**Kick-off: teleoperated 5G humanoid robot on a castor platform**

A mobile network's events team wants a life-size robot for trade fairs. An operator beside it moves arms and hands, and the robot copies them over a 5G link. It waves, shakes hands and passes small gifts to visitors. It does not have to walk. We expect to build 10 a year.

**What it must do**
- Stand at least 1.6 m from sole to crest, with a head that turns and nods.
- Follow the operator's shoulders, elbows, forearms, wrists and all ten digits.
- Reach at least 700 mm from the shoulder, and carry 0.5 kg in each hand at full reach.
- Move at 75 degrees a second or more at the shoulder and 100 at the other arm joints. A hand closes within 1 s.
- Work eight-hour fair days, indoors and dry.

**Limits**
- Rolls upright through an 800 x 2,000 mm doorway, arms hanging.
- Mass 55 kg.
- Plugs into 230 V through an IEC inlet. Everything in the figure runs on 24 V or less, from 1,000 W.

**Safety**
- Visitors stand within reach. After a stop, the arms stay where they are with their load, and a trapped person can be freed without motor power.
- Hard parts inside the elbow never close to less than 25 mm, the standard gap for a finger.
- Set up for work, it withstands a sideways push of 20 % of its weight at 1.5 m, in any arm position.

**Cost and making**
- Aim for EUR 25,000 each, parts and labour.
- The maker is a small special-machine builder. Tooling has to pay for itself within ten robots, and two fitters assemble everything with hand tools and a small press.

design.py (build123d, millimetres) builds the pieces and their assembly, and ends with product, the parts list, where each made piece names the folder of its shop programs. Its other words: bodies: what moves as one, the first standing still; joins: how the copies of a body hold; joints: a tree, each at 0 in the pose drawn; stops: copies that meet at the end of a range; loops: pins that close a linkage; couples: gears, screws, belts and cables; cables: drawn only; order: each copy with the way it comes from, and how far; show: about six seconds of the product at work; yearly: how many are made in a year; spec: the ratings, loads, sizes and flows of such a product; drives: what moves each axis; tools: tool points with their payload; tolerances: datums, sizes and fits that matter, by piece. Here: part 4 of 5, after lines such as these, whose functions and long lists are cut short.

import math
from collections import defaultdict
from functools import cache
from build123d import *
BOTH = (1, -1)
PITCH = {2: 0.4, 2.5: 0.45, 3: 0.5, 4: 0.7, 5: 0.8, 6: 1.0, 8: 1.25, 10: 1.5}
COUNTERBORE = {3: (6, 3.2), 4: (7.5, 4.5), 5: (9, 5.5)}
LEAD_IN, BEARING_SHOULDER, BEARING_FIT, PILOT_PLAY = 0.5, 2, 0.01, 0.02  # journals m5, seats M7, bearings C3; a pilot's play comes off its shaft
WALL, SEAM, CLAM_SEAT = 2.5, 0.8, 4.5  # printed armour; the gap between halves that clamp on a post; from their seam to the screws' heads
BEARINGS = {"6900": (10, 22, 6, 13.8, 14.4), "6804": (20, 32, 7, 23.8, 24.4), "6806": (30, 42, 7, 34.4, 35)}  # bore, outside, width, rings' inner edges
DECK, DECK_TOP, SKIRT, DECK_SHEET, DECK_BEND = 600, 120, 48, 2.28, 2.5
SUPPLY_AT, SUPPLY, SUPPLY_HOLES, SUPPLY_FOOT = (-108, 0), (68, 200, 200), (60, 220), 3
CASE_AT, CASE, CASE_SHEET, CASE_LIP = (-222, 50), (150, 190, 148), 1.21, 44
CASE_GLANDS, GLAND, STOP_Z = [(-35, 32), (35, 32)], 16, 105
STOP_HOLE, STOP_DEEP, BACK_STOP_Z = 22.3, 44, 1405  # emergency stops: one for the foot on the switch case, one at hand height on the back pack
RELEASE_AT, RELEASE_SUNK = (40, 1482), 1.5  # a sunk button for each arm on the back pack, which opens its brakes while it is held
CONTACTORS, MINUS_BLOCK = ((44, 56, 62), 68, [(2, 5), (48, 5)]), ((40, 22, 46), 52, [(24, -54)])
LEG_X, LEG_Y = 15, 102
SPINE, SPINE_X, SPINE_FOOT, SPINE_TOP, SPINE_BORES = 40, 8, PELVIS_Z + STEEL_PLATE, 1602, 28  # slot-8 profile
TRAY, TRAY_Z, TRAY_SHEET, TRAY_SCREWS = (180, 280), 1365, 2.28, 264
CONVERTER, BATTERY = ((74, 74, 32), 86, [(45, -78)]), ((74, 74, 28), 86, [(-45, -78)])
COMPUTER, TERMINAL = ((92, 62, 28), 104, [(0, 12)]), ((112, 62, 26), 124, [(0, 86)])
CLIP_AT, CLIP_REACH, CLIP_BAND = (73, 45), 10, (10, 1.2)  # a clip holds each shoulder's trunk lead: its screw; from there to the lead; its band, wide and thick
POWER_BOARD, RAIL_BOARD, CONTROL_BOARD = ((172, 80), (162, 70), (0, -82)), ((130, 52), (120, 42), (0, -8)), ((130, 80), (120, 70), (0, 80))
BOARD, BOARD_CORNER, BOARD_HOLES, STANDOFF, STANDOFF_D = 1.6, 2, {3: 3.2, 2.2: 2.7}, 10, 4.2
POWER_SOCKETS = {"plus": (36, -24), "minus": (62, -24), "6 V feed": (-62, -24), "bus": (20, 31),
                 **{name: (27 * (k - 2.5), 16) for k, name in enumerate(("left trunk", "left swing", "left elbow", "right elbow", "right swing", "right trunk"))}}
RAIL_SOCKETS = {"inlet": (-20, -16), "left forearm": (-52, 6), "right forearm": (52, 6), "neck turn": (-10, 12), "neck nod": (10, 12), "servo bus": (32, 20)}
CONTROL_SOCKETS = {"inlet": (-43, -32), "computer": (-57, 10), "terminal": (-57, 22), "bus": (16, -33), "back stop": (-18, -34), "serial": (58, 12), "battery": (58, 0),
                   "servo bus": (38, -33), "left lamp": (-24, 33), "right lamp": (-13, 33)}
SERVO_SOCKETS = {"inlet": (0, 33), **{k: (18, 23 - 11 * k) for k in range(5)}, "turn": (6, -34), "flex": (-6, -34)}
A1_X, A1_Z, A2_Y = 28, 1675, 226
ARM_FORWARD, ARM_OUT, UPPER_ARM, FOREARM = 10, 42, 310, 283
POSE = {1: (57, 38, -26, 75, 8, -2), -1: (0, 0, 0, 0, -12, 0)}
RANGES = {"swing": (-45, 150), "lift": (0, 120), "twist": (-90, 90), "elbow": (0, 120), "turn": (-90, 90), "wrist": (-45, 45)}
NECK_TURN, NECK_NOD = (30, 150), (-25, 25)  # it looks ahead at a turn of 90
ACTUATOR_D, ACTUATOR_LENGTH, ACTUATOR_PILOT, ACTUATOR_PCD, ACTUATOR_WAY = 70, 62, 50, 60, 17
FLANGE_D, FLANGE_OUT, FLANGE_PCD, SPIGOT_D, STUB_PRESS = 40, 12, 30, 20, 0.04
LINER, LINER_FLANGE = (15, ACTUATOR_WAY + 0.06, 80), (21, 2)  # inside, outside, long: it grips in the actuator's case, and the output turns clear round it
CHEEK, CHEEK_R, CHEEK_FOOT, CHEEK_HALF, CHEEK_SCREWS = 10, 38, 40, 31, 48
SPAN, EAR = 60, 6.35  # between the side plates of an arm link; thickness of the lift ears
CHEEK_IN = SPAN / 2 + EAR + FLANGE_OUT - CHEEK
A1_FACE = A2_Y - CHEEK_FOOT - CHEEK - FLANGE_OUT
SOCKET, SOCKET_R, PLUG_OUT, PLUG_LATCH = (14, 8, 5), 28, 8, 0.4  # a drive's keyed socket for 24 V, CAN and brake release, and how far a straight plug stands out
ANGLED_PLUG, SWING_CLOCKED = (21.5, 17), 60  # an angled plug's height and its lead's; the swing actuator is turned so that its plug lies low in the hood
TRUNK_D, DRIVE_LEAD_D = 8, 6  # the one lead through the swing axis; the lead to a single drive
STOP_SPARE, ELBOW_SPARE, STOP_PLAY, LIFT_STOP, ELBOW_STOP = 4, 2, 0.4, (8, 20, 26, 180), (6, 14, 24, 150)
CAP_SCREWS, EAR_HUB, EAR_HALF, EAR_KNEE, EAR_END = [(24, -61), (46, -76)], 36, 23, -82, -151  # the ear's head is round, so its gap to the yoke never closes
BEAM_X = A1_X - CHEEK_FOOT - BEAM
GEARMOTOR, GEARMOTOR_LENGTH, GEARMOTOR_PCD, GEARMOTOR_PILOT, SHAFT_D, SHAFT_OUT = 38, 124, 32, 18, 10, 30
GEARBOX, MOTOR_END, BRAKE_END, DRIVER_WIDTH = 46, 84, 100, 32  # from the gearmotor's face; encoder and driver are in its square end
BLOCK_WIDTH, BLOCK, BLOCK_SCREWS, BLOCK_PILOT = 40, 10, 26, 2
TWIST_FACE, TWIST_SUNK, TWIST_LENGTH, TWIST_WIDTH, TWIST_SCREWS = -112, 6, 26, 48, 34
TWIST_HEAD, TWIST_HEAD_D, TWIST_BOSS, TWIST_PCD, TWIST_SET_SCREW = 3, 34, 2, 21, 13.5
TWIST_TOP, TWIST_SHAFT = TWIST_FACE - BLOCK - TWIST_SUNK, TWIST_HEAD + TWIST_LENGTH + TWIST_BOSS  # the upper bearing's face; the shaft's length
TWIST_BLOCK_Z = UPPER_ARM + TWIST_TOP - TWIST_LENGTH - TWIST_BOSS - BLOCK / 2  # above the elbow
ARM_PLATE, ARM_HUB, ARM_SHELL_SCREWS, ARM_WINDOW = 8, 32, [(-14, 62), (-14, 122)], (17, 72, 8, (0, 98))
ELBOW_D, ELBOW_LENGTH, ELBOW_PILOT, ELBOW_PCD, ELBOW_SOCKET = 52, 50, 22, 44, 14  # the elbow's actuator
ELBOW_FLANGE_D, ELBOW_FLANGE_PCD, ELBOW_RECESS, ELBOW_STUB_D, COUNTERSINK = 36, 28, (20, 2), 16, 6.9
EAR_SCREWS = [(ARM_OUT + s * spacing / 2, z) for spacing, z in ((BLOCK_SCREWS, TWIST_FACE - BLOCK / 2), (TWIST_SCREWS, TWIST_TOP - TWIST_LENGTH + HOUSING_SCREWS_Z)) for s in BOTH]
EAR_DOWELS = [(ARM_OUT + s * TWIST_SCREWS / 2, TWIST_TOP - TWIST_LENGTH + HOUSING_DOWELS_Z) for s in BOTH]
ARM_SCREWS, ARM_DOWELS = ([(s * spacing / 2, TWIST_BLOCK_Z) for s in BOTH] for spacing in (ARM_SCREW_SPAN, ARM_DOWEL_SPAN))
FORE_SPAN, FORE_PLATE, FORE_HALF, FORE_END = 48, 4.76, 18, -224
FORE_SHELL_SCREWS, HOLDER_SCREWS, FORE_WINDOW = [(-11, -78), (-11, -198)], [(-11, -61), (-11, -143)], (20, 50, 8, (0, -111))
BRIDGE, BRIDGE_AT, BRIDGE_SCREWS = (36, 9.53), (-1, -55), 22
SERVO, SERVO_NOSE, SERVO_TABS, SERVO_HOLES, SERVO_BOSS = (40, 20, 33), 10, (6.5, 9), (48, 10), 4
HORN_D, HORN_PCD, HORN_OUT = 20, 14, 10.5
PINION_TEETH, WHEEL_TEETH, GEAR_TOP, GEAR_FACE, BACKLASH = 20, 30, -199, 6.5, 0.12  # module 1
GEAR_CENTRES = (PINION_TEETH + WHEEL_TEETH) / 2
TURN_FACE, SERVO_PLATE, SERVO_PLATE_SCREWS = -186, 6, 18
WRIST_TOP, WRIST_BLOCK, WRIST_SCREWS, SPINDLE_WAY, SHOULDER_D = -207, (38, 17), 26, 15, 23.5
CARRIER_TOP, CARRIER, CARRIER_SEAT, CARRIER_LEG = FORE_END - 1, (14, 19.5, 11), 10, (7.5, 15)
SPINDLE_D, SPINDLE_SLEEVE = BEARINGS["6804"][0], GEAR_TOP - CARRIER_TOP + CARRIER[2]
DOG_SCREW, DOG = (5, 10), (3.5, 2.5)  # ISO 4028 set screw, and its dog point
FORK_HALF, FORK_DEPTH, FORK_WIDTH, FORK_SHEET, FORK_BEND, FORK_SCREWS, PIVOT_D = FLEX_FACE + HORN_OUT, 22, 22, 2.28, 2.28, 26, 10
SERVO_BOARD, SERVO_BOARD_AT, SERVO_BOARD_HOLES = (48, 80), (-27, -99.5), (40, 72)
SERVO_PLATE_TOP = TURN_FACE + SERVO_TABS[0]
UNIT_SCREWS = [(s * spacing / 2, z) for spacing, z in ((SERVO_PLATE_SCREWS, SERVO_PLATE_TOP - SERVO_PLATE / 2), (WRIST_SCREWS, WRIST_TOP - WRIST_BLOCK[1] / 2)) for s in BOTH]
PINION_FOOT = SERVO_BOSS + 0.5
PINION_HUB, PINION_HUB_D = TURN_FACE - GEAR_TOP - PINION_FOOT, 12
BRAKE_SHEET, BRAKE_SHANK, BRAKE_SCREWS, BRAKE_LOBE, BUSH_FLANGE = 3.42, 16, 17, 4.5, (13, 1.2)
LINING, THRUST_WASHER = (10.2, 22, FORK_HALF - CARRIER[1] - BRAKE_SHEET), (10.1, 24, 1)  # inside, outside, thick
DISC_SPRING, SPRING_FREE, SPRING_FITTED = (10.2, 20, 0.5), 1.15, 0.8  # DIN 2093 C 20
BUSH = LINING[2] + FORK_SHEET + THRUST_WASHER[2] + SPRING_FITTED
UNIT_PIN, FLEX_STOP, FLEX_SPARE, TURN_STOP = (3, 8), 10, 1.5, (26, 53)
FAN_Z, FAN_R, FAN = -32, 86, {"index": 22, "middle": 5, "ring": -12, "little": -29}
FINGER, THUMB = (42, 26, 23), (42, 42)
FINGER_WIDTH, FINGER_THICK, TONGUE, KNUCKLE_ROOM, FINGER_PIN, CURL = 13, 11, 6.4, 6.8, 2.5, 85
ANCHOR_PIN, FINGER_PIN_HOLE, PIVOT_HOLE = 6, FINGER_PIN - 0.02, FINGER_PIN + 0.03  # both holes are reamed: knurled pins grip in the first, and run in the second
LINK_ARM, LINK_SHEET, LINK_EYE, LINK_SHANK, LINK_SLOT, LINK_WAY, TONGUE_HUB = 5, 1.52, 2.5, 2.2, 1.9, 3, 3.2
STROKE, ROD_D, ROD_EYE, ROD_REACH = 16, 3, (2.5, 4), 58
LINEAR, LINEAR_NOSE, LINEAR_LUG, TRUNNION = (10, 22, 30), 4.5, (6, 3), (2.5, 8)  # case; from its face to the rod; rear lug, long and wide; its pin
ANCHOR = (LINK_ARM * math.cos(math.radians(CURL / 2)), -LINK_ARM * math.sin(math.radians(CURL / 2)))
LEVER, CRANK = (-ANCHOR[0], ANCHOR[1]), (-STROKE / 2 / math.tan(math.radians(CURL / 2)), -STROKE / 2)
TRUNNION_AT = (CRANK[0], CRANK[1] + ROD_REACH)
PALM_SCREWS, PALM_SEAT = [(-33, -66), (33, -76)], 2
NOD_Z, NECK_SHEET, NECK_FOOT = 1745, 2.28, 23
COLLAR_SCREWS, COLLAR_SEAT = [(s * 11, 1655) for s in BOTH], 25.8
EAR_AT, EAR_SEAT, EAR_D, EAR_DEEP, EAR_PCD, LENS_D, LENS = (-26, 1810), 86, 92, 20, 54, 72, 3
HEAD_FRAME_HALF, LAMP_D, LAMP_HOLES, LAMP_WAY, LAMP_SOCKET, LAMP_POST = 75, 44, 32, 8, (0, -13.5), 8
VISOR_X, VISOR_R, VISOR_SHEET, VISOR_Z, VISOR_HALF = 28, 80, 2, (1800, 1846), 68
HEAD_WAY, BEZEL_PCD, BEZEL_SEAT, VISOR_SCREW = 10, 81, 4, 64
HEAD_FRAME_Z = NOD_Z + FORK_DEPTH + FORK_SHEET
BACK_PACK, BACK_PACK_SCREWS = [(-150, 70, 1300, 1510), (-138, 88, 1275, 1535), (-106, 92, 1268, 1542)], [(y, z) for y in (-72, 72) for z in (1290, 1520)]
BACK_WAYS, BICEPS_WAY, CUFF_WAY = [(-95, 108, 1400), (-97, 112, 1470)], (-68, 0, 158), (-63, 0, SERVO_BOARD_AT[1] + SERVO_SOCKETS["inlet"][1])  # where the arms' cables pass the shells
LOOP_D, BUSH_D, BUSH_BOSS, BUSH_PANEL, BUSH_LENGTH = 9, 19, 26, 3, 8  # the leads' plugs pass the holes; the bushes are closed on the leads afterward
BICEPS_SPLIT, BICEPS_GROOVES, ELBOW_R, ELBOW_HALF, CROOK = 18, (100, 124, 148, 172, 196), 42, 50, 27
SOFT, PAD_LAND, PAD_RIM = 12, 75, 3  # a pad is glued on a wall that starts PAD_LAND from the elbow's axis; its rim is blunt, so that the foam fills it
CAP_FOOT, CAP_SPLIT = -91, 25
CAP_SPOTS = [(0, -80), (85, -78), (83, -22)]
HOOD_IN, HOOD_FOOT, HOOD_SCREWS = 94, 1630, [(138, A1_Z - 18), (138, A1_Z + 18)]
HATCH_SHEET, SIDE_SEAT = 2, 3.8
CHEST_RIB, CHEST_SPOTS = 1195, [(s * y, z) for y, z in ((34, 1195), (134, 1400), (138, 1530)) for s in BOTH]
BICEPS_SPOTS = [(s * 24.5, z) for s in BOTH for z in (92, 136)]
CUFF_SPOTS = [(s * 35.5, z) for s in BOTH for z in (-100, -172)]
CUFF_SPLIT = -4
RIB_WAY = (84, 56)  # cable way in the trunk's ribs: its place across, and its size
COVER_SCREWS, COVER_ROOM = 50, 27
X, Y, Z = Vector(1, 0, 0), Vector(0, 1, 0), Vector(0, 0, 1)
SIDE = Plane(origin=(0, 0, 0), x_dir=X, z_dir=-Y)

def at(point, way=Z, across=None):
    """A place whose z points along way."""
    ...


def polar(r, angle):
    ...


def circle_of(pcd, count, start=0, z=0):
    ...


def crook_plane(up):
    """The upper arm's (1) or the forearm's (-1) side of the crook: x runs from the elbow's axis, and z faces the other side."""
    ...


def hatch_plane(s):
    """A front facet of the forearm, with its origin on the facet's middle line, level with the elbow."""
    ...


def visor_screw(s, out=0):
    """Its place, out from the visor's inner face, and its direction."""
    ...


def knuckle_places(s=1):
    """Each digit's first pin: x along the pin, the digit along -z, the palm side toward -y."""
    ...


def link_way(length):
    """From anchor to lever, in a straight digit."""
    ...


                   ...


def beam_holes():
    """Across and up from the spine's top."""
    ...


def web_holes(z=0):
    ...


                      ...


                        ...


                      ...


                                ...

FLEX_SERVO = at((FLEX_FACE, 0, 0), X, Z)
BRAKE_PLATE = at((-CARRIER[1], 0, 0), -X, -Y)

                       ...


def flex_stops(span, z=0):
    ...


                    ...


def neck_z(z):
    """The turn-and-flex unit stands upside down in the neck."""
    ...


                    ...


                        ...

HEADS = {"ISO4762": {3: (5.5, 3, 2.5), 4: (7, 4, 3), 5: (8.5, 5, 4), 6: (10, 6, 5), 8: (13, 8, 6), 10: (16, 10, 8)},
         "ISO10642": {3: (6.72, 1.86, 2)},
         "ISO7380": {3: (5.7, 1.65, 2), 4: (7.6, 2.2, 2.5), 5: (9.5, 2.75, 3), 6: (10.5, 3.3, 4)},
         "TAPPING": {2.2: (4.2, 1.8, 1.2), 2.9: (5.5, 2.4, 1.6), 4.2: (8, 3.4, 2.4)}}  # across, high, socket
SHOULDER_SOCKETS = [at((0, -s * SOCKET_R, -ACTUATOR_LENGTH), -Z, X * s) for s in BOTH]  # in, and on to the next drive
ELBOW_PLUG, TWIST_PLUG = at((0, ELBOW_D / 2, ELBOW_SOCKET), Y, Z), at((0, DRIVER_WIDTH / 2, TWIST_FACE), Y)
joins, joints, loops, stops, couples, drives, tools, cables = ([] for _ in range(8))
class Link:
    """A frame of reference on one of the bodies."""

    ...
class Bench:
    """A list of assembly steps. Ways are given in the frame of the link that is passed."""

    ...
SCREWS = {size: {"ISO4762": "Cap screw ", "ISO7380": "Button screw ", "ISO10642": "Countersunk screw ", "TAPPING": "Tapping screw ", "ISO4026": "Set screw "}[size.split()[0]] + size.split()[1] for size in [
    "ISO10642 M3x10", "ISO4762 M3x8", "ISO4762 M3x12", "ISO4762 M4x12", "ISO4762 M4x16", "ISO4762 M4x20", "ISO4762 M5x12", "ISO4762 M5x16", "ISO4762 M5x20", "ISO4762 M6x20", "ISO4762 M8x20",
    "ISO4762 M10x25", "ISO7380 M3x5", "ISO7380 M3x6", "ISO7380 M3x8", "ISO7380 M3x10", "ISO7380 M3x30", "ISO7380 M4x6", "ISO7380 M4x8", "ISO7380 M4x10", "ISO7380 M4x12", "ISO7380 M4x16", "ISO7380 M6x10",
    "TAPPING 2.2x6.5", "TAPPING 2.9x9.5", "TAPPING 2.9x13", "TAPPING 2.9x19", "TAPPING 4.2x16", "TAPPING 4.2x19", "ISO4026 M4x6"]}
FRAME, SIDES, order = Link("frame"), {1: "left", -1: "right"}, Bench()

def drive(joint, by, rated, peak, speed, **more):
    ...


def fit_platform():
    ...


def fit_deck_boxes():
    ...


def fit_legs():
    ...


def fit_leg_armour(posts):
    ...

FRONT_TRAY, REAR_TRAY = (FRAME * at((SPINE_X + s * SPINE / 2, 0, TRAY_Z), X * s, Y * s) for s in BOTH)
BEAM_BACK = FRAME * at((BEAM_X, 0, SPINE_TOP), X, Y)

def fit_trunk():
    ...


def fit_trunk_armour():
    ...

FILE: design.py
def fit_turn_and_flex(bench, link, turn, flex, spans, posed=(0, 0), signs=(1, 1), turn_stop=True):
    """The unit of wrists and neck: a servo turns the hollow spindle through gears, and a second one on it swings the fork.
    Gives the servo plate's group, which comes in once the side plates can take it, and the two moving links."""
    carrier = link.hinge(turn, Z * signs[0], spans[0], posed[0])
    housing = link * Pos(0, 0, FORE_END) * Rot(0, 0, 90)
    name = bench.fit("Wrist block", housing)
    rings = bench.bearing_pair("6804", housing, WRIST_BLOCK[1], "Wrist spacer", carrier * Pos(0, 0, FORE_END))
    if turn_stop:
        bench.several("Stop pin", link, turn_stops(z=FORE_END + UNIT_PIN[1] / 2), -Z, 10, press=name)
    spindle = bench.fit("Spindle", carrier * at((0, 0, GEAR_TOP), -Z) * Rot(0, 0, 90), -Z, press=rings)
    bench.fit("Wrist ring", carrier * Pos(0, 0, CARRIER_TOP), -Z)
    axis, group = carrier * Pos(0, 0, -FOREARM), Bench(f"{flex} servo")
    fork = axis.hinge(flex, X * signs[1], spans[1], posed[1])
    group.fit("Carrier", axis)
    drive(flex, group.unit([("Flex servo", axis * FLEX_SERVO), ("Flex servo horn", fork * FLEX_SERVO)], -Z), 0.8, 3.7, 180)  # what the friction leaves
    group.screws("ISO7380 M3x8", axis * FLEX_SERVO, servo_holes(-SERVO_TABS[1]), -Z)
    bench.take(group, axis, -Z, 30)
    for t in BOTH:  # their points enter the spindle's wall, and their shoulders clamp it
        bench.several("Dog screw", carrier, [(t * ((SPINDLE_D - PILOT_PLAY) / 2 + DOG_SCREW[1] - DOG[1]), 0, CARRIER_TOP - CARRIER_SEAT / 2)], X * t, 18)
    plate, group = axis * BRAKE_PLATE, Bench(f"{flex} brake")
    name = group.fit("Brake plate", plate)
    group.several("Stop pin", plate, flex_stops(spans[1]), Z, 10, press=name)
    group.fit("Brake lining", plate * Pos(0, 0, BRAKE_SHEET), Z, 10, glue=name)
    bench.take(group, plate, Z, 20)
    bench.screws("ISO7380 M3x10", plate, brake_screws(BRAKE_SHEET), Z)
    bench.fit("Spindle grommet", carrier * Pos(0, 0, GEAR_TOP), press=spindle)

    ratio, servo_face, group = -WHEEL_TEETH / PINION_TEETH, link * at((-GEAR_CENTRES, 0, TURN_FACE), -Z), Bench(f"{turn} servo")
    shaft = servo_face.hinge(f"{turn} pinion", -Z * signs[0]) * Rot(0, 0, -signs[0] * ratio * posed[0])
    group.fit("Servo plate", link * Pos(0, 0, SERVO_PLATE_TOP - SERVO_PLATE))
    motor = group.unit([("Turn servo", servo_face), ("Turn servo shaft", shaft)], -Z)
    group.screws("ISO4762 M3x8", servo_face, servo_holes(-SERVO_TABS[1]), -Z)
    pinion = group.fit("Pinion", shaft * Pos(0, 0, PINION_FOOT))
    group.screws("ISO4762 M3x12", shaft, [(0, 0, PINION_FOOT + PINION_HUB + GEAR_FACE - COUNTERBORE[3][1])], Z)
    couples.append({"follows": shaft.body, "drive": turn, "ratio": ratio, "between": [pinion, spindle]})
    drive(turn, motor, 1.6, 4, 180)  # the servo's limit is set to 3 N m, which spares the teeth at the stops
    return group, axis, fork


def fit_fork(bench, axis, fork):
    bench.screws("ISO7380 M3x6", fork, [(FORK_HALF + FORK_SHEET, y, z) for y, z, _ in circle_of(HORN_PCD, 4)], X)
    seat_face, leg = axis * BRAKE_PLATE * Pos(0, 0, BRAKE_SHEET), LINING[2] + FORK_SHEET
    bench.fit("Thrust washer", seat_face * Pos(0, 0, leg), Z, 10)
    bench.fit("Disc spring", seat_face * Pos(0, 0, leg + THRUST_WASHER[2]), Z, 10)
    bench.fit("Pivot bush", seat_face, Z, 20)
    bench.screws("ISO7380 M4x10", seat_face, [(0, 0, BUSH + BUSH_FLANGE[1])], Z)


def fit_digit(bench, name, s, knuckle, holder, pieces):
    """Bone after bone is slid over its link and pinned; then the servo is pressed in by its foot. Gives the servo's case."""
    def pin(link, spot, into, piece="Finger pin", length=FINGER_WIDTH - 1, join="press"):
        """The knurl on a pin's last 2 mm is 2.7 across, and is drawn plain"""
        bench.fit(piece, link * at((-s * length / 2, *spot), X * s), -Z, length + 0.6, **{join: into})

    def close(body, link, spot):
        loops.append({"between": [body, link.body], "at": link.point((0, *spot)), "axis": link.way(X)})
    root, tie, fitted, palm = knuckle, None, [], holder
    pin(knuckle, (0, 0), palm, "Knuckle bush", TONGUE, "glue")
    for k, (piece, length) in enumerate(pieces, 1):
        link, before, tip = root.hinge(f"{name} {k}", -X), tie, k == len(pieces)
        if not tip:
            tie = (root * Pos(0, *ANCHOR)).hinge(f"{name} link {k}", -X)
            bench.fit(("Long link", "Short link")[k - 1], tie * at((-LINK_SHEET / 2, 0, 0), X, link_way(length)), X, 10)
            pin(root, ANCHOR, holder, "Anchor pin", ANCHOR_PIN, "glue" if holder == palm else "press")
        holder = bench.fit(piece, link, -Z if tip else link_way(length).normalized(), 20 if tip else length + 14)
        pin(link, (0, 0), holder)
        if before:
            pin(link, LEVER, holder)
            close(before.body, link, LEVER)
        fitted.append((link, holder))
        root = link * Pos(0, 0, -length)
    case, (first, first_bone) = (knuckle * Pos(0, *TRUNNION_AT)).hinge(f"{name} servo", X), fitted[0]
    rod = case.slide(name, Z, STROKE)
    *motor, foot = bench.unit([("Finger servo", case), ("Finger servo rod", rod), ("Finger servo foot", knuckle * Pos(0, *TRUNNION_AT))], -Y, 30)
    joins.append([foot, palm, "press"])
    pin(first, CRANK, first_bone)
    close(rod.body, first, CRANK)
    stops.extend({"joint": name, "at": end, "between": motor} for end in (0, STROKE))
    drive(name, motor, 60, 100, 23)
    return case


def build_hand(side, s, hand):
    bench, top = Bench(f"{side} hand"), -FORK_DEPTH - FORK_SHEET
    palm = bench.fit(f"{side.title()} palm", hand)
    bench.several("Insert", hand, [(t * FORK_SCREWS / 2, 0, top) for t in BOTH], Z, press=palm)  # melted in with a hot tip
    finger, thumb = list(zip(("First bone", "Middle bone", "Finger tip"), FINGER)), list(zip(("First bone", "Thumb tip"), THUMB))
    servos = [fit_digit(bench, f"{side} {digit}", s, hand * place, palm, finger if digit in FAN else thumb) for digit, place in knuckle_places(s).items()]
    bench.fit(f"{side.title()} hand front", hand, -Y * s)
    bench.fit(f"{side.title()} hand back", hand, Y * s)
    bench.screws("TAPPING 2.9x19", hand, [(x, s * (FINGER_THICK / 2 + PALM_SEAT), z) for x, z in PALM_SCREWS], Y * s)
    bench.fit("Fork", hand)
    bench.screws("ISO7380 M3x8", hand, [(t * FORK_SCREWS / 2, 0, -FORK_DEPTH) for t in BOTH], Z)
    tools.append({"on": palm, "at": hand.point((0, -s * 25, -90)), "payload_kg": 0.5})
    return bench, servos


SERVO_BOARD_PLACE = at((SERVO_BOARD_AT[0], 0, SERVO_BOARD_AT[1]), -X, -Y)


def build_actuator(name, face, flange, clocked=0):
    """Gives the group, and the actuator's case and sockets."""
    bench, case = Bench(name), face * Rot(0, 0, clocked)
    bench.fit("Actuator plate", face)
    motor = bench.unit([("Actuator", case), ("Actuator flange", flange)], -Z)
    bench.screws("ISO4762 M4x12", face, circle_of(ACTUATOR_PCD, 6, z=CHEEK - COUNTERBORE[4][1]), Z)
    bench.fit("Cable liner", case * at((0, 0, -ACTUATOR_LENGTH), -Z), Z, LINER[2] + 5, press=motor[0])
    bench.fit("Dowel", face * at((0, 6 - CHEEK_FOOT, CHEEK / 2), -Y), press=bench.steps[0]["put"][0])
    drive(flange.body, motor, 14, 45, 90, brake=True)
    return bench, motor[0], [case * socket for socket in SHOULDER_SOCKETS]

def fit_arm(s):
    side, pose = SIDES[s], dict(zip(RANGES, POSE[s]))

    def joint(link, name, axis):
        """Swing and twist have no hard stop: the controller keeps them in range by their absolute encoders. It also narrows the ranges
        by the pose, to keep the hand off the body: a hanging arm lifts 5 degrees before twist, turn or wrist go inward."""
        return link.hinge(f"{side} {name}", axis, RANGES[name], pose[name])
    root = FRAME * Pos(A1_X, s * A2_Y, A1_Z)
    swing = joint(root, "swing", -Y)
    yoke = swing * Pos(ARM_FORWARD, 0, 0)
    lift = joint(yoke, "lift", X * s)
    twist = joint(lift * Pos(0, s * ARM_OUT), "twist", Z * s)
    upper = twist * Pos(0, 0, -UPPER_ARM)
    fore = joint(upper, "elbow", -Y)

    # Forearm and hand
    bench = Bench(f"{side} arm")
    turn_servo, axis, hand = fit_turn_and_flex(bench, fore, f"{side} turn", f"{side} wrist", (RANGES["turn"], RANGES["wrist"]), (pose["turn"], pose["wrist"]), (s, -s))
    hand_group, servos = build_hand(side, s, hand)
    bench.take(hand_group, hand, -Z, 40)
    fit_fork(bench, axis, hand)
    inner, outer = FORE_SPAN / 2, FORE_SPAN / 2 + FORE_PLATE
    plate, group = fore * SIDE.offset(inner).location, Bench(f"{side} drive plate")
    name = group.fit("Forearm drive plate", plate)
    stub = group.fit("Elbow stub", plate, -Z, 20, press=name)
    bench.take(group, plate, Z)
    bench.screws("ISO7380 M3x10", fore, [(x, -outer, z) for x, z in UNIT_SCREWS[2:]], -Y)
    bench.take(turn_servo, fore, Z, 30)
    bench.screws("ISO7380 M3x10", fore, [(x, -outer, z) for x, z in UNIT_SCREWS[:2]], -Y)
    group = Bench(f"{side} servo board")
    group.fit("Board holder", fore)
    group.fit("Servo board", fore * SERVO_BOARD_PLACE)
    group.screws("TAPPING 2.2x6.5", fore, board_posts(SERVO_BOARD_AT[0] - BOARD), -X)
    bench.take(group, fore, -X, 40)
    bench.screws("TAPPING 2.9x13", fore, [(x, -outer, z) for x, z in HOLDER_SCREWS], -Y)
    bench.fit("Forearm bridge", fore * at((BRIDGE_AT[0] - BRIDGE[1] / 2, 0, BRIDGE_AT[1]), X, Y))
    bench.screws("ISO7380 M4x12", fore, bridge_screws(-outer), -Y)
    bench.fit("Forearm plate", fore * SIDE.offset(-outer).location, -Z)
    bench.screws("ISO7380 M3x10", fore, [(x, outer, z) for x, z in UNIT_SCREWS], Y)
    bench.screws("TAPPING 2.9x13", fore, [(x, outer, z) for x, z in HOLDER_SCREWS], Y)
    bench.screws("ISO7380 M4x12", fore, bridge_screws(outer), Y)

    # Elbow: the actuator lies on the axis, between its motor plate and the forearm's drive plate; a bearing carries the far side
    half, across_arm = SPAN / 2 + ARM_PLATE, at((0, SPAN / 2, 0), -Y)
    face, group = upper * across_arm, Bench(f"{side} elbow actuator")
    group.fit("Elbow motor plate", face * Pos(0, 0, -ARM_PLATE))
    motor = group.unit([("Elbow actuator", face), ("Elbow flange", fore * across_arm)])
    group.screws("ISO4762 M3x12", face, circle_of(ELBOW_PCD, 6, z=COUNTERBORE[3][1] - ARM_PLATE), -Z)
    group.fit("Actuator plug", face * ELBOW_PLUG, Z, 10, snap=motor[0])
    bench.take(group, upper, Y, 70)
    bench.screws("ISO10642 M3x10", plate, circle_of(ELBOW_FLANGE_PCD, 6, z=FORE_PLATE - (COUNTERSINK - HEADS["ISO10642"][3][0]) / 2), Z)
    drive(fore.body, motor, 5, 11, 120, brake=True)
    plate, group = upper * at((0, -half, 0), Y, -X), Bench(f"{side} elbow bearing")
    name = group.fit("Upper arm plate", plate)
    joins.append([group.bearing("6900", plate * Pos(0, 0, ARM_PLATE - BEARINGS["6900"][2]), fore.body, Z), stub, "press"])
    group.fit("Elbow stop pin", plate * Pos(elbow_stop_at(0)), Z, 20, press=name)
    bench.take(group, plate, -Z, 30)

    # Twist: two thin bearings carry the arm, and the gearmotor only turns it. Dowels carry the arm's moment from plate to block
    group, foot = Bench(f"{side} twist bearing"), lift * Pos(0, s * ARM_OUT, TWIST_TOP - TWIST_LENGTH)
    housing = group.fit("Twist housing", foot)
    rings = group.bearing_pair("6806", foot, TWIST_LENGTH, "Twist spacer", twist * Pos(0, 0, TWIST_TOP - TWIST_LENGTH))
    head, aside = twist * at((0, 0, TWIST_TOP + TWIST_HEAD), -Z), Bench(f"{side} twist shaft")
    aside.fit("Twist shaft", head, press=rings)
    aside.screws("ISO4026 M4x6", head, [(0, SHAFT_D / 2 + 6, TWIST_SET_SCREW)], Y)  # tightened through the housing, once the motor is in
    group.take(aside, head, -Z)
    cross = upper * Pos(0, 0, TWIST_BLOCK_Z - BLOCK / 2) * Rot(0, 0, 90)
    name = group.fit("Twist block", cross, -Z)
    group.screws("ISO4762 M4x20", cross, circle_of(TWIST_PCD, 4, 45), -Z)
    bench.take(group, upper, Z)
    for t in BOTH:
        bench.dowels(upper, [(x, t * half, z) for x, z in ARM_DOWELS], Y * t, name)
        bench.screws("ISO7380 M4x16", upper, [(x, t * half, z) for x, z in ARM_SCREWS], Y * t)
    down, group = at((0, 0, TWIST_FACE), -Z), Bench(f"{side} twist motor")
    face = lift * Pos(0, s * ARM_OUT) * down * Rot(0, 0, 90 - 90 * s)
    group.fit("Motor block", face)
    motor = group.unit([("Gearmotor", face), ("Gearmotor shaft", twist * down)], -Z)
    drive(twist.body, motor, 4.4, 10, 120, brake=True)
    group.fit("Actuator plug", face * TWIST_PLUG, Z, 10, snap=motor[0])
    group.screws("ISO4762 M4x16", face, circle_of(GEARMOTOR_PCD, 4, 45, BLOCK + BLOCK_PILOT - COUNTERBORE[4][1]), Z)
    bench.take(group, lift, Z, 40)

    # Shoulder
    def facing(link, y):
        return link * at((0, s * (y - A2_Y), 0), Y * s, Z * s)
    group, swing_case, (swing_socket, _) = build_actuator(f"{side} swing actuator", facing(root, A1_FACE), facing(swing, A1_FACE), -s * SWING_CLOCKED)
    order.take(group, root, X)
    order.screws("ISO4762 M5x20", BEAM_BACK, [p for p in beam_holes()["cheek"] if p[0] * s > 0], -Z)

    def along(link, x):
        return link * at((x, 0, 0), X * (1 if x < 0 else -1), Z * (s if x > 0 else -s))
    face, cheek = along(yoke, -CHEEK_IN - CHEEK), along(yoke, CHEEK_IN + CHEEK)
    group, case, sockets = build_actuator(f"{side} yoke", face, along(lift, -CHEEK_IN - CHEEK))
    for socket in sockets:
        group.fit("Shoulder plug", socket, Z, 10, snap=case)

    def ear(t):
        return lift * at((t * (SPAN + EAR) / 2 - s * EAR / 2, 0, 0), X * s, Y * s)
    ears = {-1: group.fit("Lift ear", ear(-1), Z * s)}
    group.screws("ISO4762 M4x12", lift, [(-SPAN / 2, y, z) for y, z, _ in circle_of(FLANGE_PCD, 8, 22.5)], X)
    web = yoke * at((0, s * (A1_FACE + FLANGE_OUT - A2_Y), 0), Y * s)
    name = group.fit("Yoke web", web, -Z)
    group.several("Way grommet", web, [(-ARM_FORWARD, 0, CHEEK)], Z, 10, press=name)
    group.screws("ISO4762 M5x16", web, web_holes(COUNTERBORE[5][1])["cheek"][2:], -Z)
    aside = Bench(f"{side} lift bearing")
    ears[1] = aside.fit("Lift ear", ear(1))
    stub = aside.fit("Lift stub", lift * at((SPAN / 2 + EAR, 0, 0), X), press=ears[1])
    far = Bench(f"{side} bearing cheek")
    name = far.fit("Bearing cheek", cheek)
    joins.append([far.bearing("6900", cheek * Pos(0, 0, CHEEK - BEARINGS["6900"][2]), lift.body, Z), stub, "press"])
    far.fit("Dowel", cheek * at((0, 6 - CHEEK_FOOT, CHEEK / 2), -Y), press=name)
    far.fit("Lift stop pin", cheek * Pos(0, -LIFT_STOP[2]), Z, 20, press=name)
    aside.take(far, cheek, -Z, 20)
    group.take(aside, web, Z, 40)
    group.screws("ISO4762 M5x16", web, web_holes(COUNTERBORE[5][1])["cheek"][:2], -Z)
    order.take(group, web, Z, 30)
    names = order.screws("ISO4762 M4x12", web, web_holes(CHEEK - COUNTERBORE[4][1])["flange"], Z)
    order.steps[-1] = {"put": names, "path": [yoke.way((0, s * 20, 0)), yoke.way((0, 0, 100))]}  # they come down between the ears
    order.fit("Lift cover", face, -Z, 90)
    order.screws("ISO7380 M3x8", face, circle_of(COVER_SCREWS, 2, z=-ACTUATOR_LENGTH - 3), -Z, COVER_ROOM)
    order.take(bench, lift, -Z, 170)
    for t in BOTH:
        order.dowels(lift, [(t * (SPAN / 2 + EAR), s * y, z) for y, z in EAR_DOWELS], X * t, housing)
        order.screws("ISO7380 M4x12", lift, [(t * (SPAN / 2 + EAR), s * y, z) for y, z in EAR_SCREWS], X * t)

    # Armour
    order.fit(f"{side.title()} cap rear", lift, -X, 160)
    order.screws("ISO7380 M3x8", lift, [(-SPAN / 2 - EAR - 3, s * y, z) for y, z in CAP_SCREWS], -X)
    order.fit(f"{side.title()} cap front", lift, X, 45)
    order.screws("TAPPING 2.9x13", lift, [(CAP_SPLIT - CLAM_SEAT, s * y, z) for y, z in CAP_SPOTS], -X, 100)
    for name, link, x, spots, fixings, face_y, way, up in (("Upper arm", upper, BICEPS_SPLIT, BICEPS_SPOTS, ARM_SHELL_SCREWS, half, BICEPS_WAY, 1), ("Forearm", fore, CUFF_SPLIT, CUFF_SPOTS, FORE_SHELL_SCREWS, outer, CUFF_WAY, -1)):
        order.several("Cable bush", link, [way], -X, snap=order.fit(f"{name} rear", link, -X, 90))
        for t in BOTH:
            order.screws("ISO7380 M3x8", link, [(u, t * (face_y + SIDE_SEAT), z) for u, z in fixings], Y * t, 12)
        shell = order.fit(f"{name} front", link, X, 45)
        order.screws("TAPPING 2.9x13", link, [(x - CLAM_SEAT, y, z) for y, z in spots], -X, 70)
        order.fit(f"{name} pad", link * crook_plane(up).offset(-SOFT).location, X + Z / 4, 110, glue=shell)
    order.fit("Forearm trim", fore * hatch_plane(1).offset(-1).location, Z, 15, glue=shell)
    order.fit("Forearm trim", fore * hatch_plane(-1).offset(HATCH_SHEET - 1).location * Rot(0, 180, 0), -Z, 15, glue=shell)
    return {"swing": root, "yoke": yoke, "lift": lift, "upper": upper, "fore": fore, "carrier": axis, "hand": hand, "servos": servos, "socket": swing_socket, "case": swing_case}


NECK_UNIT = FRAME * at((SPINE_X, 0, neck_z(0)), -Z)


def fit_neck():
    bench, top = Bench("neck"), FRAME * Pos(SPINE_X, 0, SPINE_TOP)
    for s in BOTH:
        bracket = top * Rot(0, 0, 90 - 90 * s)
        order.clinch(3, bracket, collar_nuts(FORE_SPAN / 2), -Y, order.fit("Neck bracket", bracket))
        order.screws("ISO4762 M5x12", bracket, [(t * SPINE_BORES / 2, SPINE_BORES / 2, NECK_SHEET) for t in BOTH], Z)
    turn_servo, axis, fork = fit_turn_and_flex(bench, NECK_UNIT, "neck turn", "neck nod", (NECK_TURN, NECK_NOD), (90, 0), turn_stop=False)
    outer = FORE_SPAN / 2 + NECK_SHEET
    for group, spots, way in ((turn_servo, UNIT_SCREWS[:2], -X), (bench, UNIT_SCREWS[2:], Z)):
        order.take(group, FRAME, way, 100)
        for t in BOTH:
            order.screws("ISO7380 M3x8", NECK_UNIT, [(x, t * outer, z) for x, z in spots], Y * t)
    return axis, fork


def fit_head(axis, fork, arms):
    head, bench = Link(fork.body), Bench("head frame")
    base, inner, ear_x = head * Pos(SPINE_X, 0, HEAD_FRAME_Z), HEAD_FRAME_HALF - NECK_SHEET, EAR_AT[0] - SPINE_X
    frame = bench.fit("Head frame", base)
    bench.clinch(3, base, [(0, s * FORK_SCREWS / 2, NECK_SHEET) for s in BOTH], Z, frame)
    bench.several("Head grommet", base, [(ear_x + 8, 0, 0)], Z, 8, snap=frame)
    for s in BOTH:
        bench.clinch(4, base, head_frame_nuts(s * inner), -Y * s, frame)
        bench.several("Head grommet", base, [(ear_x, s * inner, EAR_AT[1] - HEAD_FRAME_Z)], Y * s, 8, snap=frame)
    bench.fit("Fork", fork)
    bench.screws("ISO7380 M3x6", fork, [(t * FORK_SCREWS / 2, 0, -FORK_DEPTH) for t in BOTH], Z)
    order.take(bench, head, Z)
    fit_fork(order, axis, fork)
    for s in BOTH:
        collar = FRAME * Pos(SPINE_X, 0) * Rot(0, 0, 90 - 90 * s)
        order.thread_in("Neck collar", collar, (0, 0, 14), (0, 3, 0), (0, 0, 30), (0, 29, 0), (s * 150, 0, 0))
        order.screws("ISO7380 M3x30", collar, [(x, FORE_SPAN / 2 + NECK_SHEET + COLLAR_SEAT, z) for x, z in COLLAR_SCREWS], Y, 4)
    for s, side in SIDES.items():
        order.fit("Shoulder plug", arms[s]["socket"], Z, 10, snap=arms[s]["case"])  # it covers one of the collar's screws
        order.fit(f"{side.title()} shoulder hood", FRAME, Z, 100)
        order.screws("ISO7380 M4x12", FRAME, [(BEAM_X - 3, s * y, z) for y, z in HOOD_SCREWS], -X)
    for s, side in SIDES.items():
        ear = head * at((EAR_AT[0], s * EAR_SEAT, EAR_AT[1]), Y * s)
        order.thread_in(f"{side.title()} helmet", head, (0, s * 8, 0), (0, 0, 30), (0, s * 100, 0))
        order.screws("ISO7380 M4x16", ear, circle_of(EAR_PCD, 2, 90), Z)
        order.fit("Lamp board", ear * Pos(0, 0, LAMP_POST))
        order.screws("TAPPING 2.2x6.5", ear, circle_of(LAMP_HOLES, 2, z=LAMP_POST + BOARD), Z)
        bench = Bench(f"{side} ear")
        bezel = bench.fit("Ear bezel", ear)
        bench.fit("Lens", ear * Pos(0, 0, EAR_DEEP - 2), glue=bezel)
        order.take(bench, ear, Z, 30)
        order.screws("TAPPING 2.9x13", ear, circle_of(BEZEL_PCD, 2, z=BEZEL_SEAT), Z, EAR_DEEP)
    order.fit("Visor", head, X, 90)
    for s in BOTH:
        order.screws("TAPPING 2.2x6.5", head, *visor_screw(s, VISOR_SHEET), 10)
    return head


def assemble():
    fit_platform()
    posts = fit_legs()
    fit_leg_armour(posts)
    fit_deck_boxes()
    fit_trunk()
    neck = fit_neck()
    arms = {s: fit_arm(s) for s in BOTH}
    fit_trunk_armour()
    head = fit_head(*neck, arms)
    lay_cables(arms, neck[0], head)


# ======== Electrics
# Mains 230 V, 5 A, ends at the supply's fused IEC socket, which earths its case. The supply gives 24 V, 42 A, and 83 A for 5 s; plus leaves it
#     on the two red leads (6 mm2 each), minus on the dark one (10 mm2). No mains wire enters the robot.
#     The loads' ratings sum to 785 W; with every drive at its peak they take 4 x 13.4 + 2 x 3.7 + 2 x 3 + 7.2 + 3 = 77 A.
# 24 V switched, 74 A peak: supply > two contactors in series > right leg (10 mm2) > power board. Minus is never switched: all returns meet in
#     the minus block, and the bus leads carry only a reference, through 100 ohms. Driver, encoder and brake are in each drive, and each drive's
#     lead has plus, minus, CAN and brake release. Leads are drawn through the hollow shafts before their contacts go into the plugs. Each outlet has a fuse:
#     two swing actuators, 13.4 A peak: 20 A on 1.5 mm2;
#     two trunks, 16.4 A peak: 20 A on 2.5 mm2 > swing axis > lift axis > lift actuator > 1.5 mm2 back through the lift axis > twist gearmotor.
#         Both are robot cable rated for 450 degrees of twist a metre. The trunk is alone in the swing axis, and is fitted at mid range: it twists
#         98 degrees each way over the 370 between its clip and the yoke's grommet. The gearmotor's lead twists 60 degrees over 150;
#     two elbow actuators, 3.7 A peak: 5 A on 0.75 mm2, through the upper arms' loops;
#     the converter, 7.2 A peak: 15 A on 1.5 mm2.
# 24 V logic, 3 A: supply > 5 A fuse on the first contactor's line side > left leg > control board > diode and 2200 uF > computer, 5G terminal,
#     5 V for the ear lamps, 3.3 V.
# 6 V, 26 A peak of 30: converter (4 mm2) > servo rail board > servo board in each forearm (15 A fuse, 2 x 0.75 mm2 and two contacts a pole: two wrist
#     servos of 3 A and five finger servos of 0.8 A at stall), and > each neck servo (3 A, with its own 4 A fuse and plug).
#     A servo board reads each finger's current, and lets the finger give way above 60 N at its rod; at 100 N the screw back-drives whatever it is told.
# Stop: the break contacts of both buttons lie in series with the contactors' coils; the control board switches the coils' other end. It reads the
#     mirror contacts and the switched rail, and does not start again if either shows a welded contact. When the rail drops, all eight spring
#     brakes shut, and friction holds the wrists, the head and a light grip.
# Release: logic rail > buffer battery > 2.5 A fuse > a button for each arm on the back pack > bus lead > the release input of that arm's four brakes (0.9 A).
#     In a power cut the battery feeds these buttons and nothing else. It charges at 0.2 A, while no button is held.
#     The motors stay dead and shorted, so the arm is moved by hand and sinks slowly.
# A servo's lead is flat, with three cores: plus, minus and signal. A lamp's lead has two.
# Data: 5G terminal > Ethernet > computer > serial > control board > CAN to the eight drives, RS-485 to the forearms, pulses to the neck.
DARK, RED = "black rubber", "#a8231c plastic"


def via(link, *stops):
    """Points on one link; a point may be followed by the cable's direction there, as a Vector."""
    out = []
    for stop in stops:
        if isinstance(stop, Vector):
            out[-1][2] = Vector(link.way(stop))
        else:
            out.append([link.body, Vector(link.point(stop)), None])
    return out


def back(stops):
    return [[body, p, way and -way] for body, p, way in reversed(stops)]


def lead(d, *runs, finish=DARK):
    stops, through = [stop for run in runs for stop in run], []
    for k, (body, p, way) in enumerate(stops):
        before, after = p - stops[max(k - 1, 0)][1], stops[min(k + 1, len(stops) - 1)][1] - p
        way = way or (before * after.length ** 2 + after * before.length ** 2 if before.length and after.length else before + after)
        through.append([body, [round(v, 1) for v in p], [round(v, 3) for v in way.normalized()]])
    cables.append({"d": d, "finish": finish, "through": through})


def plug(board, at, high=22):
    """Out of a plug that stands on a board."""
    return via(board, (*at, BOARD), Z, (*at, high), Z)


def terminal(tray, unit, k, u, end):
    """Out of a unit's upper (1) or lower (-1) row of terminals."""
    (_, height, depth), _, spots = unit
    return via(tray, (spots[k][0] + u, spots[k][1] + end * (height / 2 - 4.5), TRAY_SHEET + depth - 6), Z)


POWER, SERVO_RAIL, CONTROL = (REAR_TRAY * Pos(*board[2], STANDOFF) for board in (POWER_BOARD, RAIL_BOARD, CONTROL_BOARD))
MAIN_LEAD, RED_LEAD = 6.5, 4.6


def power(name, high=22): return plug(POWER, POWER_SOCKETS[name], high)
def servo_rail(name, high=13): return plug(SERVO_RAIL, RAIL_SOCKETS[name], high)
def control(name): return plug(CONTROL, CONTROL_SOCKETS[name], 13)


def lay_supply():
    supply, case = FRAME * Pos(SUPPLY_AT[0], SUPPLY_AT[1] - SUPPLY[1] / 2 - 8, DECK_TOP), FRAME * Pos(*CASE_AT, DECK_TOP)
    minus, way = case * Pos(*MINUS_BLOCK[2][0], CASE_SHEET + MINUS_BLOCK[0][2] - 6), FRAME * Pos(case_way(DECK_TOP))

    def contactor(k, u, end):
        return terminal(case * Pos(0, 0, CASE_SHEET - TRAY_SHEET), CONTACTORS, k, u, end)

    def gland(k, u, inward=10):
        return via(case, (CASE_GLANDS[k][0] + u, -CASE[1] / 2 - 26, CASE_GLANDS[k][1]), Y, (CASE_GLANDS[k][0] + u, inward - CASE[1] / 2, CASE_GLANDS[k][1]), Y)
    slack = {1: [(-150, -150, 152), (-215, -164, 128), (-254, -138, 152), (-232, -114, 176), (-216, -140, 156), (-256, -124, 136)], -1: [(-165, -128, 160), (-215, -140, 136), (-262, -178, 127), (-288, -150, 140), (-272, -110, 146)]}
    for s in BOTH:
        lead(RED_LEAD, via(supply, (-4 - 4 * s, 0, 51 + 5 * s), -Y), via(FRAME, *slack[s]), gland(0, 2.4 * s), via(case, (-33 + 3 * s, -62, 56), Z, (-22 + 4 * s, -42, 82)), back(contactor(0, -10 + 4 * s, -1)), finish=RED)
    lead(MAIN_LEAD, via(supply, (6, 0, 48), -Y), via(FRAME, (-80, -150, 148), (-64, -190, 128), (-72, -218, 123.6), Vector(-1, -1, 0), (-105, -232, 123.6), (-155, -245, 123.6), (-176, -205, 123.6), (-184, -135, 132)),
         gland(1, 0, CASE[1] / 2 + MINUS_BLOCK[2][0][1] - MINUS_BLOCK[0][1] / 2))
    lead(MAIN_LEAD, contactor(0, 0, 1), via(case, (25, 28.5, 80), X), back(contactor(1, 0, 1)), finish=RED)
    for k, s in enumerate((-1, 1)):  # coils and mirror contacts
        lead(3.5, via(case, (3 * s, CASE[1] / 2 - STOP_DEEP, STOP_Z), -Y), back(contactor(k, 14 * s, 1)))
    # Power climbs the right post, logic and the stop circuit the left one
    starts = {"plus": contactor(1, 0, -1) + via(case, (4, -12, 108), -X), "minus": via(minus, (-8, 6.5, 0), Z) + via(case, (-12, -30, 104), Vector(-1, 0.5, 0)), "logic": contactor(0, -7, 1)}
    lead(2.5, via(minus, (8, 6.5, 0), Z), via(case, (16, -4, 78), Vector(-0.5, 1, 0)), back(contactor(0, 7, 1)))  # the logic's return
    for name, finish, s, u in (("plus", RED, -1, 3.5), ("minus", DARK, -1, -3.5), ("logic", DARK, 1, 0)):
        post = FRAME * Pos(LEG_X - u, s * LEG_Y)
        down = via(way, (u, 5 * s, 62 + u), -Z, (u, 5 * s, -24), -Z, (34, 5 * s - 6, u - 56), Vector(1, 0.2 * s - 0.2, 0))
        up = via(post, (-40, 10 - 10 * s, 64 + u), Vector(1, 0.2 * s - 0.2, 0), (0, 0, 100), Z, (0, 0, SPINE_FOOT + 5), Z) + via(FRAME, (SPINE_X - u, s * RIB_WAY[0], 1120), Z, (-6 - u, s * (RIB_WAY[0] + 8 - 2 * u), CHEST_RIB), Vector(-0.5, 0, 1))
        if name in POWER_SOCKETS:
            top = via(POWER, (POWER_SOCKETS[name][0] + 16 + 2 * u, POWER_SOCKETS[name][1] - 22, 38)) + back(power(name, 16))
        else:
            top = via(REAR_TRAY, (-104, -110, 18), Y, (-98, 0, 16), Y, (-96, 34, 22), (-70, 54, 54)) + back(plug(CONTROL, CONTROL_SOCKETS["inlet"]))
        lead(MAIN_LEAD, starts[name], down, up, top, finish=finish)


def lay_trays():
    def round_edge(v, high, u):
        return via(REAR_TRAY, (u, v, high), -X, (-116, v, 8), -Z) + via(FRONT_TRAY, (102, v, 14), Vector(-0.3, 0, 1), (72, v, 46), -X)
    lead(6, power("6 V feed", 16), round_edge(-106, 46, -84), back(terminal(FRONT_TRAY, CONVERTER, 0, -6, -1)))
    lead(8, terminal(FRONT_TRAY, CONVERTER, 0, -6, 1), back(round_edge(-26, 46, -48)), back(servo_rail("inlet")))
    lead(4, via(FRAME, (BACK_PACK[0][0] + STOP_DEEP, 0, BACK_STOP_Z), X), back(control("back stop")))
    for s in BOTH:
        u, v = CONTROL_SOCKETS["back stop"]
        lead(3, via(FRAME, (BACK_PACK[0][0] + STOP_DEEP, s * RELEASE_AT[0], RELEASE_AT[1]), X), via(CONTROL, (u - 5 * s, v + 24, 42), -Y), back(plug(CONTROL, (u - 5 * s, v), 13)))
    lead(4, control("bus"), via(REAR_TRAY, (19, 24, 42), -Y, (20, -28, 42), -Y), back(power("bus", 13)))
    lead(4, control("servo bus"), via(REAR_TRAY, (35, 29.5, 39), -Y), back(servo_rail("servo bus")))
    for name, s, v, unit in (("computer", 1, 52, COMPUTER), ("terminal", 1, 112, TERMINAL), ("serial", -1, 56, COMPUTER)):
        lead(3, control(name), via(REAR_TRAY, (-s * 80, (v + 92) / 2, 38), -X * s, (-s * 102, v, 0), -Z), via(FRONT_TRAY, (s * 96, v, 10), Vector(-s * 0.4, 0, 1), (s * 56, v - 6, 38), -X * s), back(terminal(FRONT_TRAY, unit, 0, s * 34, 1)))
    lead(4, terminal(FRONT_TRAY, TERMINAL, 0, -16, -1), back(terminal(FRONT_TRAY, COMPUTER, 0, 10, 1)))
    lead(4, control("battery"), via(REAR_TRAY, (80, 62, 38), X, (102, 44, 0), -Z), via(FRONT_TRAY, (-96, 44, 10), Vector(0.4, 0, 1), (-80, 8, 38), -Y), back(terminal(FRONT_TRAY, BATTERY, 0, -16, 1)))


# The loops that hang from the back to each arm: about 680 and 850 long; the arm's furthest poses ask for 640 and 800
LOOPS = {1: ([(-152, 154, 1396), (-144, 292, 1386), (-44, 382, 1362), (42, 408, 1388), (88, 398, 1478)],
             [(-146, 152, 1472), (-118, 262, 1482), (-28, 302, 1462), (52, 358, 1396), (164, 410, 1355), (258, 442, 1384), (318, 468, 1464)]),
         -1: ([(-136, -118, 1358), (-128, -134, 1240), (-104, -190, 1176), (-94, -244, 1235), (-98, -264, 1390), (-72, -270, 1490)],
              [(-148, -110, 1420), (-136, -112, 1220), (-114, -134, 1052), (-74, -186, 1034), (-56, -218, 1118), (-68, -252, 1172), (-78, -264, 1245)])}

def lay_arm(s, arm):
    side, root, yoke, lift, upper, fore = SIDES[s], *(arm[name] for name in ("swing", "yoke", "lift", "upper", "fore"))
    rear, lift_rear, exit_r = A1_FACE - ACTUATOR_LENGTH - A2_Y, -CHEEK_IN - CHEEK - ACTUATOR_LENGTH, SOCKET_R - SOCKET[1] / 2 - 1
    u, v = polar(1, 180 + SWING_CLOCKED)  # the swing plug's hood is fitted the other way round, so its lead leaves outward
    r = 2 * SOCKET_R - exit_r
    lead(DRIVE_LEAD_D, power(f"{side} swing"), via(REAR_TRAY, (-s * 42, -34, 68), Y, (-s * 52, 40, 70), Y), via(FRAME, (-58, s * 76, 1490), (-26, s * 84, 1556), (-3, s * 84, 1586), (1, s * 85, 1622)),
         via(root, (r * u, s * (rear - ANGLED_PLUG[1]), r * v), Vector(-u, 0, -v)))

    def through_lift(t, z):
        """Along the lift axis, to the plug on the trunk's side (-1) or the outer one (1)."""
        return via(yoke, (-SPAN / 2 - 2, 0, z), -X, (lift_rear + exit_r - ANGLED_PLUG[1], 0, z), -X, (lift_rear - ANGLED_PLUG[1], t * s * exit_r, z / 2), Y * t * s)
    clip = (-s * (CLIP_AT[0] + CLIP_REACH), CLIP_AT[1], TRAY_SHEET + CLIP_BAND[1] + TRUNK_D / 2)
    lead(TRUNK_D, power(f"{side} trunk"), via(REAR_TRAY, (-s * 72, -34, 60), Y, (-s * 82, 0, 36)), via(REAR_TRAY * Pos(clip), (0, -6, 0), Y, (0, 6, 0), Y), via(FRAME, (-16, s * 96, 1500), (14, s * 94, 1575)),
         via(root, (0, s * (rear - 17), -26), Z, (0, s * (rear + 10), 2.5), Y * s), via(yoke, (-ARM_FORWARD, -s * CHEEK_FOOT, 0), Y * s, (1 - ARM_FORWARD, -s * 24, 1), Y * s), through_lift(-1, 3.2))
    lead(DRIVE_LEAD_D, via(lift, (0, s * (ARM_OUT - DRIVER_WIDTH / 2 - PLUG_OUT), 0), -Y * s), through_lift(1, -4.2))

    def out_of_back(k):
        x, y, z = BACK_WAYS[k]
        return via(FRAME, (x + 11, s * y, z), -X, (x - 4, s * y, z), -X, *LOOPS[s][k])
    x, _, z = BICEPS_WAY
    lead(LOOP_D, power(f"{side} elbow"), via(REAR_TRAY, (-s * 20, -36, 62), (-s * 44, 18, 54), (-s * 82, 32, 44)), out_of_back(0),
         via(upper, (x - 4, 0, z), X, (x + BUSH_LENGTH, 0, z), X, (x + BUSH_LENGTH + 3 * LOOP_D, 0, z - 3 * LOOP_D), -Z),
         back(via(upper * at((0, SPAN / 2, 0), -Y) * ELBOW_PLUG, (0, 0, PLUG_OUT), Z)))
    board = fore * SERVO_BOARD_PLACE
    lead(LOOP_D, servo_rail(f"{side} forearm", 16), via(REAR_TRAY, (-s * 80, 0, 53), Vector(-s, 0.1, 0), (-s * 116, 30, 38), Vector(-s * 0.2, 1, -0.2), (-s * 116, 72, 40), Y), out_of_back(1),
         via(fore, CUFF_WAY, X), back(plug(board, SERVO_SOCKETS["inlet"], 16)))

    for k, case in enumerate(arm["servos"]):  # past the wrist the leads bow out, with slack for its whole range
        x, (u, v) = 1.7 - 1.55 * k, SERVO_SOCKETS[k]
        in_palm = via(case, (0, LINEAR[1] - LINEAR_NOSE - 2, -LINEAR_LUG[0]), Z) + via(arm["hand"], *[(x - 2.5, s * 9, -40), Z] * (k > 0), (x - 2.5, s * 12.2, -23), Z)
        lead(1.5, in_palm, via(arm["carrier"], (x - 2.5, s * 27, 8), Z, (x - 1, s * 13, 33), (x, -2, 47), Z), out_of_spindle(fore, -1, x),
             via(board, (17 - x, v - 12, 20), Y), back(plug(board, (u, v), 12)), finish=RED)
    lead(1.5, turn_servo_lead(fore), back(plug(board, SERVO_SOCKETS["turn"], 12)), finish=RED)
    lead(1.5, flex_servo_lead(arm["carrier"]), out_of_spindle(fore, 1), via(fore, (-46, 12, -150)), back(plug(board, SERVO_SOCKETS["flex"], 12)), finish=RED)


def turn_servo_lead(unit):
    return via(unit, (-GEAR_CENTRES - SERVO_NOSE, 0, TURN_FACE + SERVO[2] - 5), -X, (-46, -2, TURN_FACE + SERVO[2] + 6), Z)


def flex_servo_lead(carrier):
    return via(carrier, (-6, 0, SERVO[0] - SERVO_NOSE), Z, (-4.5, 0, FOREARM + CARRIER_TOP - CARRIER[2]), Z)


def out_of_spindle(unit, s, x=-4.5):
    return via(unit, (x, s * 2, GEAR_TOP), Z, (x - 8, s * 11, GEAR_TOP + 7.5), (-34, s * (17 - x), GEAR_TOP + 8), (-42, s * (17 - x), SERVO_PLATE_TOP + 4), Z)


def lay_head(carrier, head):
    def down(y):
        return via(FRAME, (-34, y, 1608), Vector(-0.15, 0, -1), (-52, y, 1510), -Z)
    lead(1.5, turn_servo_lead(NECK_UNIT)[:1], down(-6), via(REAR_TRAY, (-6, 36, 40), -Y), back(servo_rail("neck turn")), finish=RED)
    lead(1.5, flex_servo_lead(carrier), out_of_spindle(NECK_UNIT, 1), down(-24), via(REAR_TRAY, (8, 36, 46), -Y), back(servo_rail("neck nod")), finish=RED)
    for s, side in SIDES.items():
        ear = head * at((EAR_AT[0], s * EAR_SEAT, EAR_AT[1]), Y * s)
        lead(2, via(ear, (0, LAMP_SOCKET[1] + 6.5, LAMP_POST + 4), Y, (0, 0, LAMP_POST - 3), -Z, (0, 0, -20), -Z), via(head, (EAR_AT[0] + 8, s * 1.2, HEAD_FRAME_Z + 6), -Z, (EAR_AT[0] + 8, s * 1.2, HEAD_FRAME_Z - 3), -Z),
             via(carrier, (s * 2, 22, 0), Z, (s * 2, 14, 28), Z, (1 + s * 1.5, 2, 46), Z), out_of_spindle(NECK_UNIT, -1, s * 1.5 - 1), down(20 + 4 * s), back(control(f"{side} lamp")))


def lay_cables(arms, carrier, head):
    lay_supply()
    lay_trays()
    for s, arm in arms.items():
        lay_arm(s, arm)
    lay_head(carrier, head)

# ======== Pieces
STEEL, SHEET_STEEL, STAINLESS, ALLOY, SHEET_ALLOY = "mild steel S235", "steel DC01", "stainless steel 303", "aluminium 6061-T6", "aluminium 5052-H32"
NYLON, ACETAL, ACRYLIC = "PA12", "acetal (POM)", "acrylic"
BLUE, BLACK, SILVER, GREY, TAN = "#14309a paint", "#101012 paint", "#c4c9ca paint", "#7a7f86 paint", "#b08d3c paint"
POWDER, ANODISED = "#141519 paint", "black anodised aluminium"


def made(material, finish, *names):
    return {name: {"folder": name.lower().replace(" ", "_"), "material": material, "finish": finish} for name in names}


def bought(name, finish, material, grams, *threads):
    return {"bought": name, "finish": finish, "material": material, "grams": grams, **({"threads": [t for group in threads for t in group]} if threads else {})}


def threads(points, way, m, depth, pitch=None, male=False):
    return [{"male": male, "d": m, "pitch": pitch or PITCH[m], "from": list(p), "to": list(Vector(p) + way * depth)} for p in points]


ORIGIN = [(0, 0, 0)]
ACTUATOR = "joint actuator 70 x 74, 24 V 100 W: brushless motor, 100:1 strain wave gear, crossed-roller bearing, spring brake, absolute encoder, CAN driver with brake release input, 17 mm hollow shaft, two sockets looped through; 13.4 A peak"
ELBOW_ACTUATOR = "joint actuator 52 x 54, 24 V 40 W: brushless motor, 100:1 strain wave gear, crossed-roller bearing, spring brake, absolute encoder, CAN driver with brake release input; 3.7 A peak"
GEARED = "geared DC motor 38 x 124, 24 V 30 W, 125:1, with spring brake, multi-turn absolute encoder, CAN driver with brake release input, and keyed 10 mm shaft; 3 A peak"
TURN_SERVO, FLEX_SERVO_NAME = "standard servo 40 x 20 x 37, 300 degrees, steel gears, 6 V 3 A, 4.5 N m, with a programmable current limit", "standard servo 40 x 20 x 37 with disc horn, steel gears, 6 V 3 A, 4.5 N m"
FINGER_SERVO = "micro linear servo 30 x 22 x 10, 6 V 0.8 A, stroke 16, 60 N rated, 100 N peak, with a steep lead screw that back-drives, rod eye and swivel foot"
CASTOR, STOP = "swivel castor 63 mm with an M10 x 15 stem and a pedal that locks wheel and swivel, polyurethane, 70 kg", "emergency stop button 22 mm, latching, two break contacts, 24 V 3 A"
RELEASE = "push button 22 mm with guard ring, spring return, one make contact, 24 V 3 A"
POWER_SUPPLY = "cased power supply 230 V to 24 V 1000 W, 2000 W for 5 s, earthed, with fan and a fused, switched IEC C14 mains socket"
PIECES = {
    **made(STEEL, POWDER, "Deck", "Side rail", "Cross rail", "Ballast plate", "Castor pad", "Corner arm", "Foot plate", "Leg post", "Post cap", "Pelvis plate"),
    **made(SHEET_STEEL, TAN, "Case base", "Case hood"),
    **made("aluminium 6063-T6", "aluminium", "Spine"),
    **made(SHEET_ALLOY, "aluminium", "Front tray", "Rear tray"),
    **made(SHEET_ALLOY, ANODISED, "Neck bracket", "Head frame", "Fork"),
    **made(ALLOY, ANODISED, "Shoulder beam", "Actuator plate", "Bearing cheek", "Yoke web", "Lift ear", "Motor block", "Twist housing", "Twist block", "Upper arm plate", "Elbow motor plate", "Forearm plate"),
    **made("aluminium 7075-T6", ANODISED, "Forearm drive plate"),  # its neck alone carries the forearm
    **made(ALLOY, ANODISED, "Forearm bridge", "Servo plate", "Wrist block", "Carrier"),
    **made(ALLOY, "aluminium", "Twist shaft", "Spindle", "Wrist spacer", "Twist spacer"),
    **made(STAINLESS, "stainless steel", "Lift stub", "Elbow stub", "Wrist ring"),
    **made("stainless steel 304", "stainless steel", "Long link", "Short link", "Brake plate"),
    **made("brass C360", "brass", "Pinion", "Pivot bush", "Knuckle bush"),
    **made(ACETAL, "white plastic", "Cable liner"),
    **made(NYLON, BLUE, "Foot shell", "Heel shell", "Shin front", "Shin rear", "Left thigh front", "Left thigh rear", "Right thigh front", "Right thigh rear", "Hip front", "Hip rear", "Chest shell", "Back shell", "Left cap front", "Left cap rear", "Right cap front", "Right cap rear", "Upper arm front", "Forearm front", "Forearm rear"),
    **made(NYLON, BLACK, "Ankle front", "Ankle rear", "Knee front", "Knee rear", "Pelvis front", "Pelvis rear", "Back pack", "Left shoulder hood", "Right shoulder hood", "Lift cover", "Upper arm rear", "Neck collar", "Ear bezel"),
    **made(NYLON, "white plastic", "Board holder"),
    **made("foam", "#14309a rubber", "Upper arm pad", "Forearm pad"),
    **made(NYLON, SILVER, "Knee cap", "Left helmet", "Right helmet", "Left palm", "Right palm", "First bone", "Middle bone", "Finger tip", "Thumb tip"),
    **made(NYLON, GREY, "Left hand back", "Left hand front", "Right hand back", "Right hand front"),
    **made(ACRYLIC, "#0b0b0e plastic", "Chest panel", "Visor"),
    **made(ACRYLIC, "white plastic", "Nameplate", "Type plate"),
    **made(ACRYLIC, "#e6f0d2 plastic", "Lens"),
    **made(ACRYLIC, "#9aa0a4 plastic", "Forearm trim"),
    **made("FR4", "green plastic", "Power board", "Servo rail board", "Control board", "Servo board", "Lamp board"),
    **{piece: {"bought": size} for size, piece in SCREWS.items()},
    **{f"{ring_name} ring {size}": bought("ball bearing {}-2RS C3 {} x {} x {}".format(size, *BEARINGS[size]), "steel", "bearing steel 100Cr6", grams)
       for size, weights in (("6900", (6, 3)), ("6804", (11, 6)), ("6806", (15, 9))) for ring_name, grams in zip(("Outer", "Inner"), weights)},
    "Stop pin": bought("hardened dowel pin ISO 8734 3 x 8", "steel", "bearing steel 100Cr6", 0.4),
    "Brake lining": bought("friction washer 10.2 x 22 x 1.6, resin-bonded lining, coefficient 0.35", "#3a332c plastic", "bakelite", 0.8),
    "Thrust washer": bought("hardened thrust washer AS 1024, 10 x 24 x 1", "steel", "bearing steel 100Cr6", 3),
    "Disc spring": bought(f"disc spring DIN 2093 C 20, 20 x 10.2 x 0.5, free height {SPRING_FREE}", "blackened steel", "spring steel", 0.9),
    "Dowel": {"bought": "ISO2338 4x12"}, "Lift stop pin": {"bought": "ISO2338 8x20"}, "Elbow stop pin": {"bought": "ISO2338 6x14"},
    "Pull dowel": bought("dowel pin DIN 7979 4 x 16 with a thread for drawing", "steel", "bearing steel 100Cr6", 1.4),
    "Dog screw": bought("set screw ISO 4028 M5 x 10 with dog point", "blackened steel", "alloy steel 42CrMo4", 1.1, threads(ORIGIN, -Z, DOG_SCREW[0], DOG_SCREW[1] - DOG[1], male=True)),
    "Finger pin": bought("knurled pin 2.5 x 12, hardened, ground and zinc-plated", "zinc steel", "steel C45", 0.45), "Anchor pin": bought("knurled pin 2.5 x 6, hardened, ground and zinc-plated", "zinc steel", "steel C45", 0.23), "Insert": {"bought": "INSERT M3x6"},
    "Standoff": {"bought": "STANDOFF M3x10"}, "Cable gland": {"bought": f"GLAND M{GLAND}", "finish": "black plastic"},
    "Gland nut": bought(f"gland lock nut M{GLAND} x 1.5", "black plastic", "PA6", 1.5, threads(ORIGIN, Z, GLAND, 5, 1.5)),
    "Grommet": bought("rubber grommet for a 28 mm hole", "black rubber", "rubber", 3),
    "Head grommet": bought("rubber grommet for a 10 mm hole", "black rubber", "rubber", 0.3),
    "Cable bush": bought("split snap-in strain relief bush that clamps a 9 mm cable in a 19 mm hole", "black plastic", "PA6", 3),
    "Post grommet": bought("ribbed sleeve grommet 30 x 32", "black rubber", "rubber", 11),
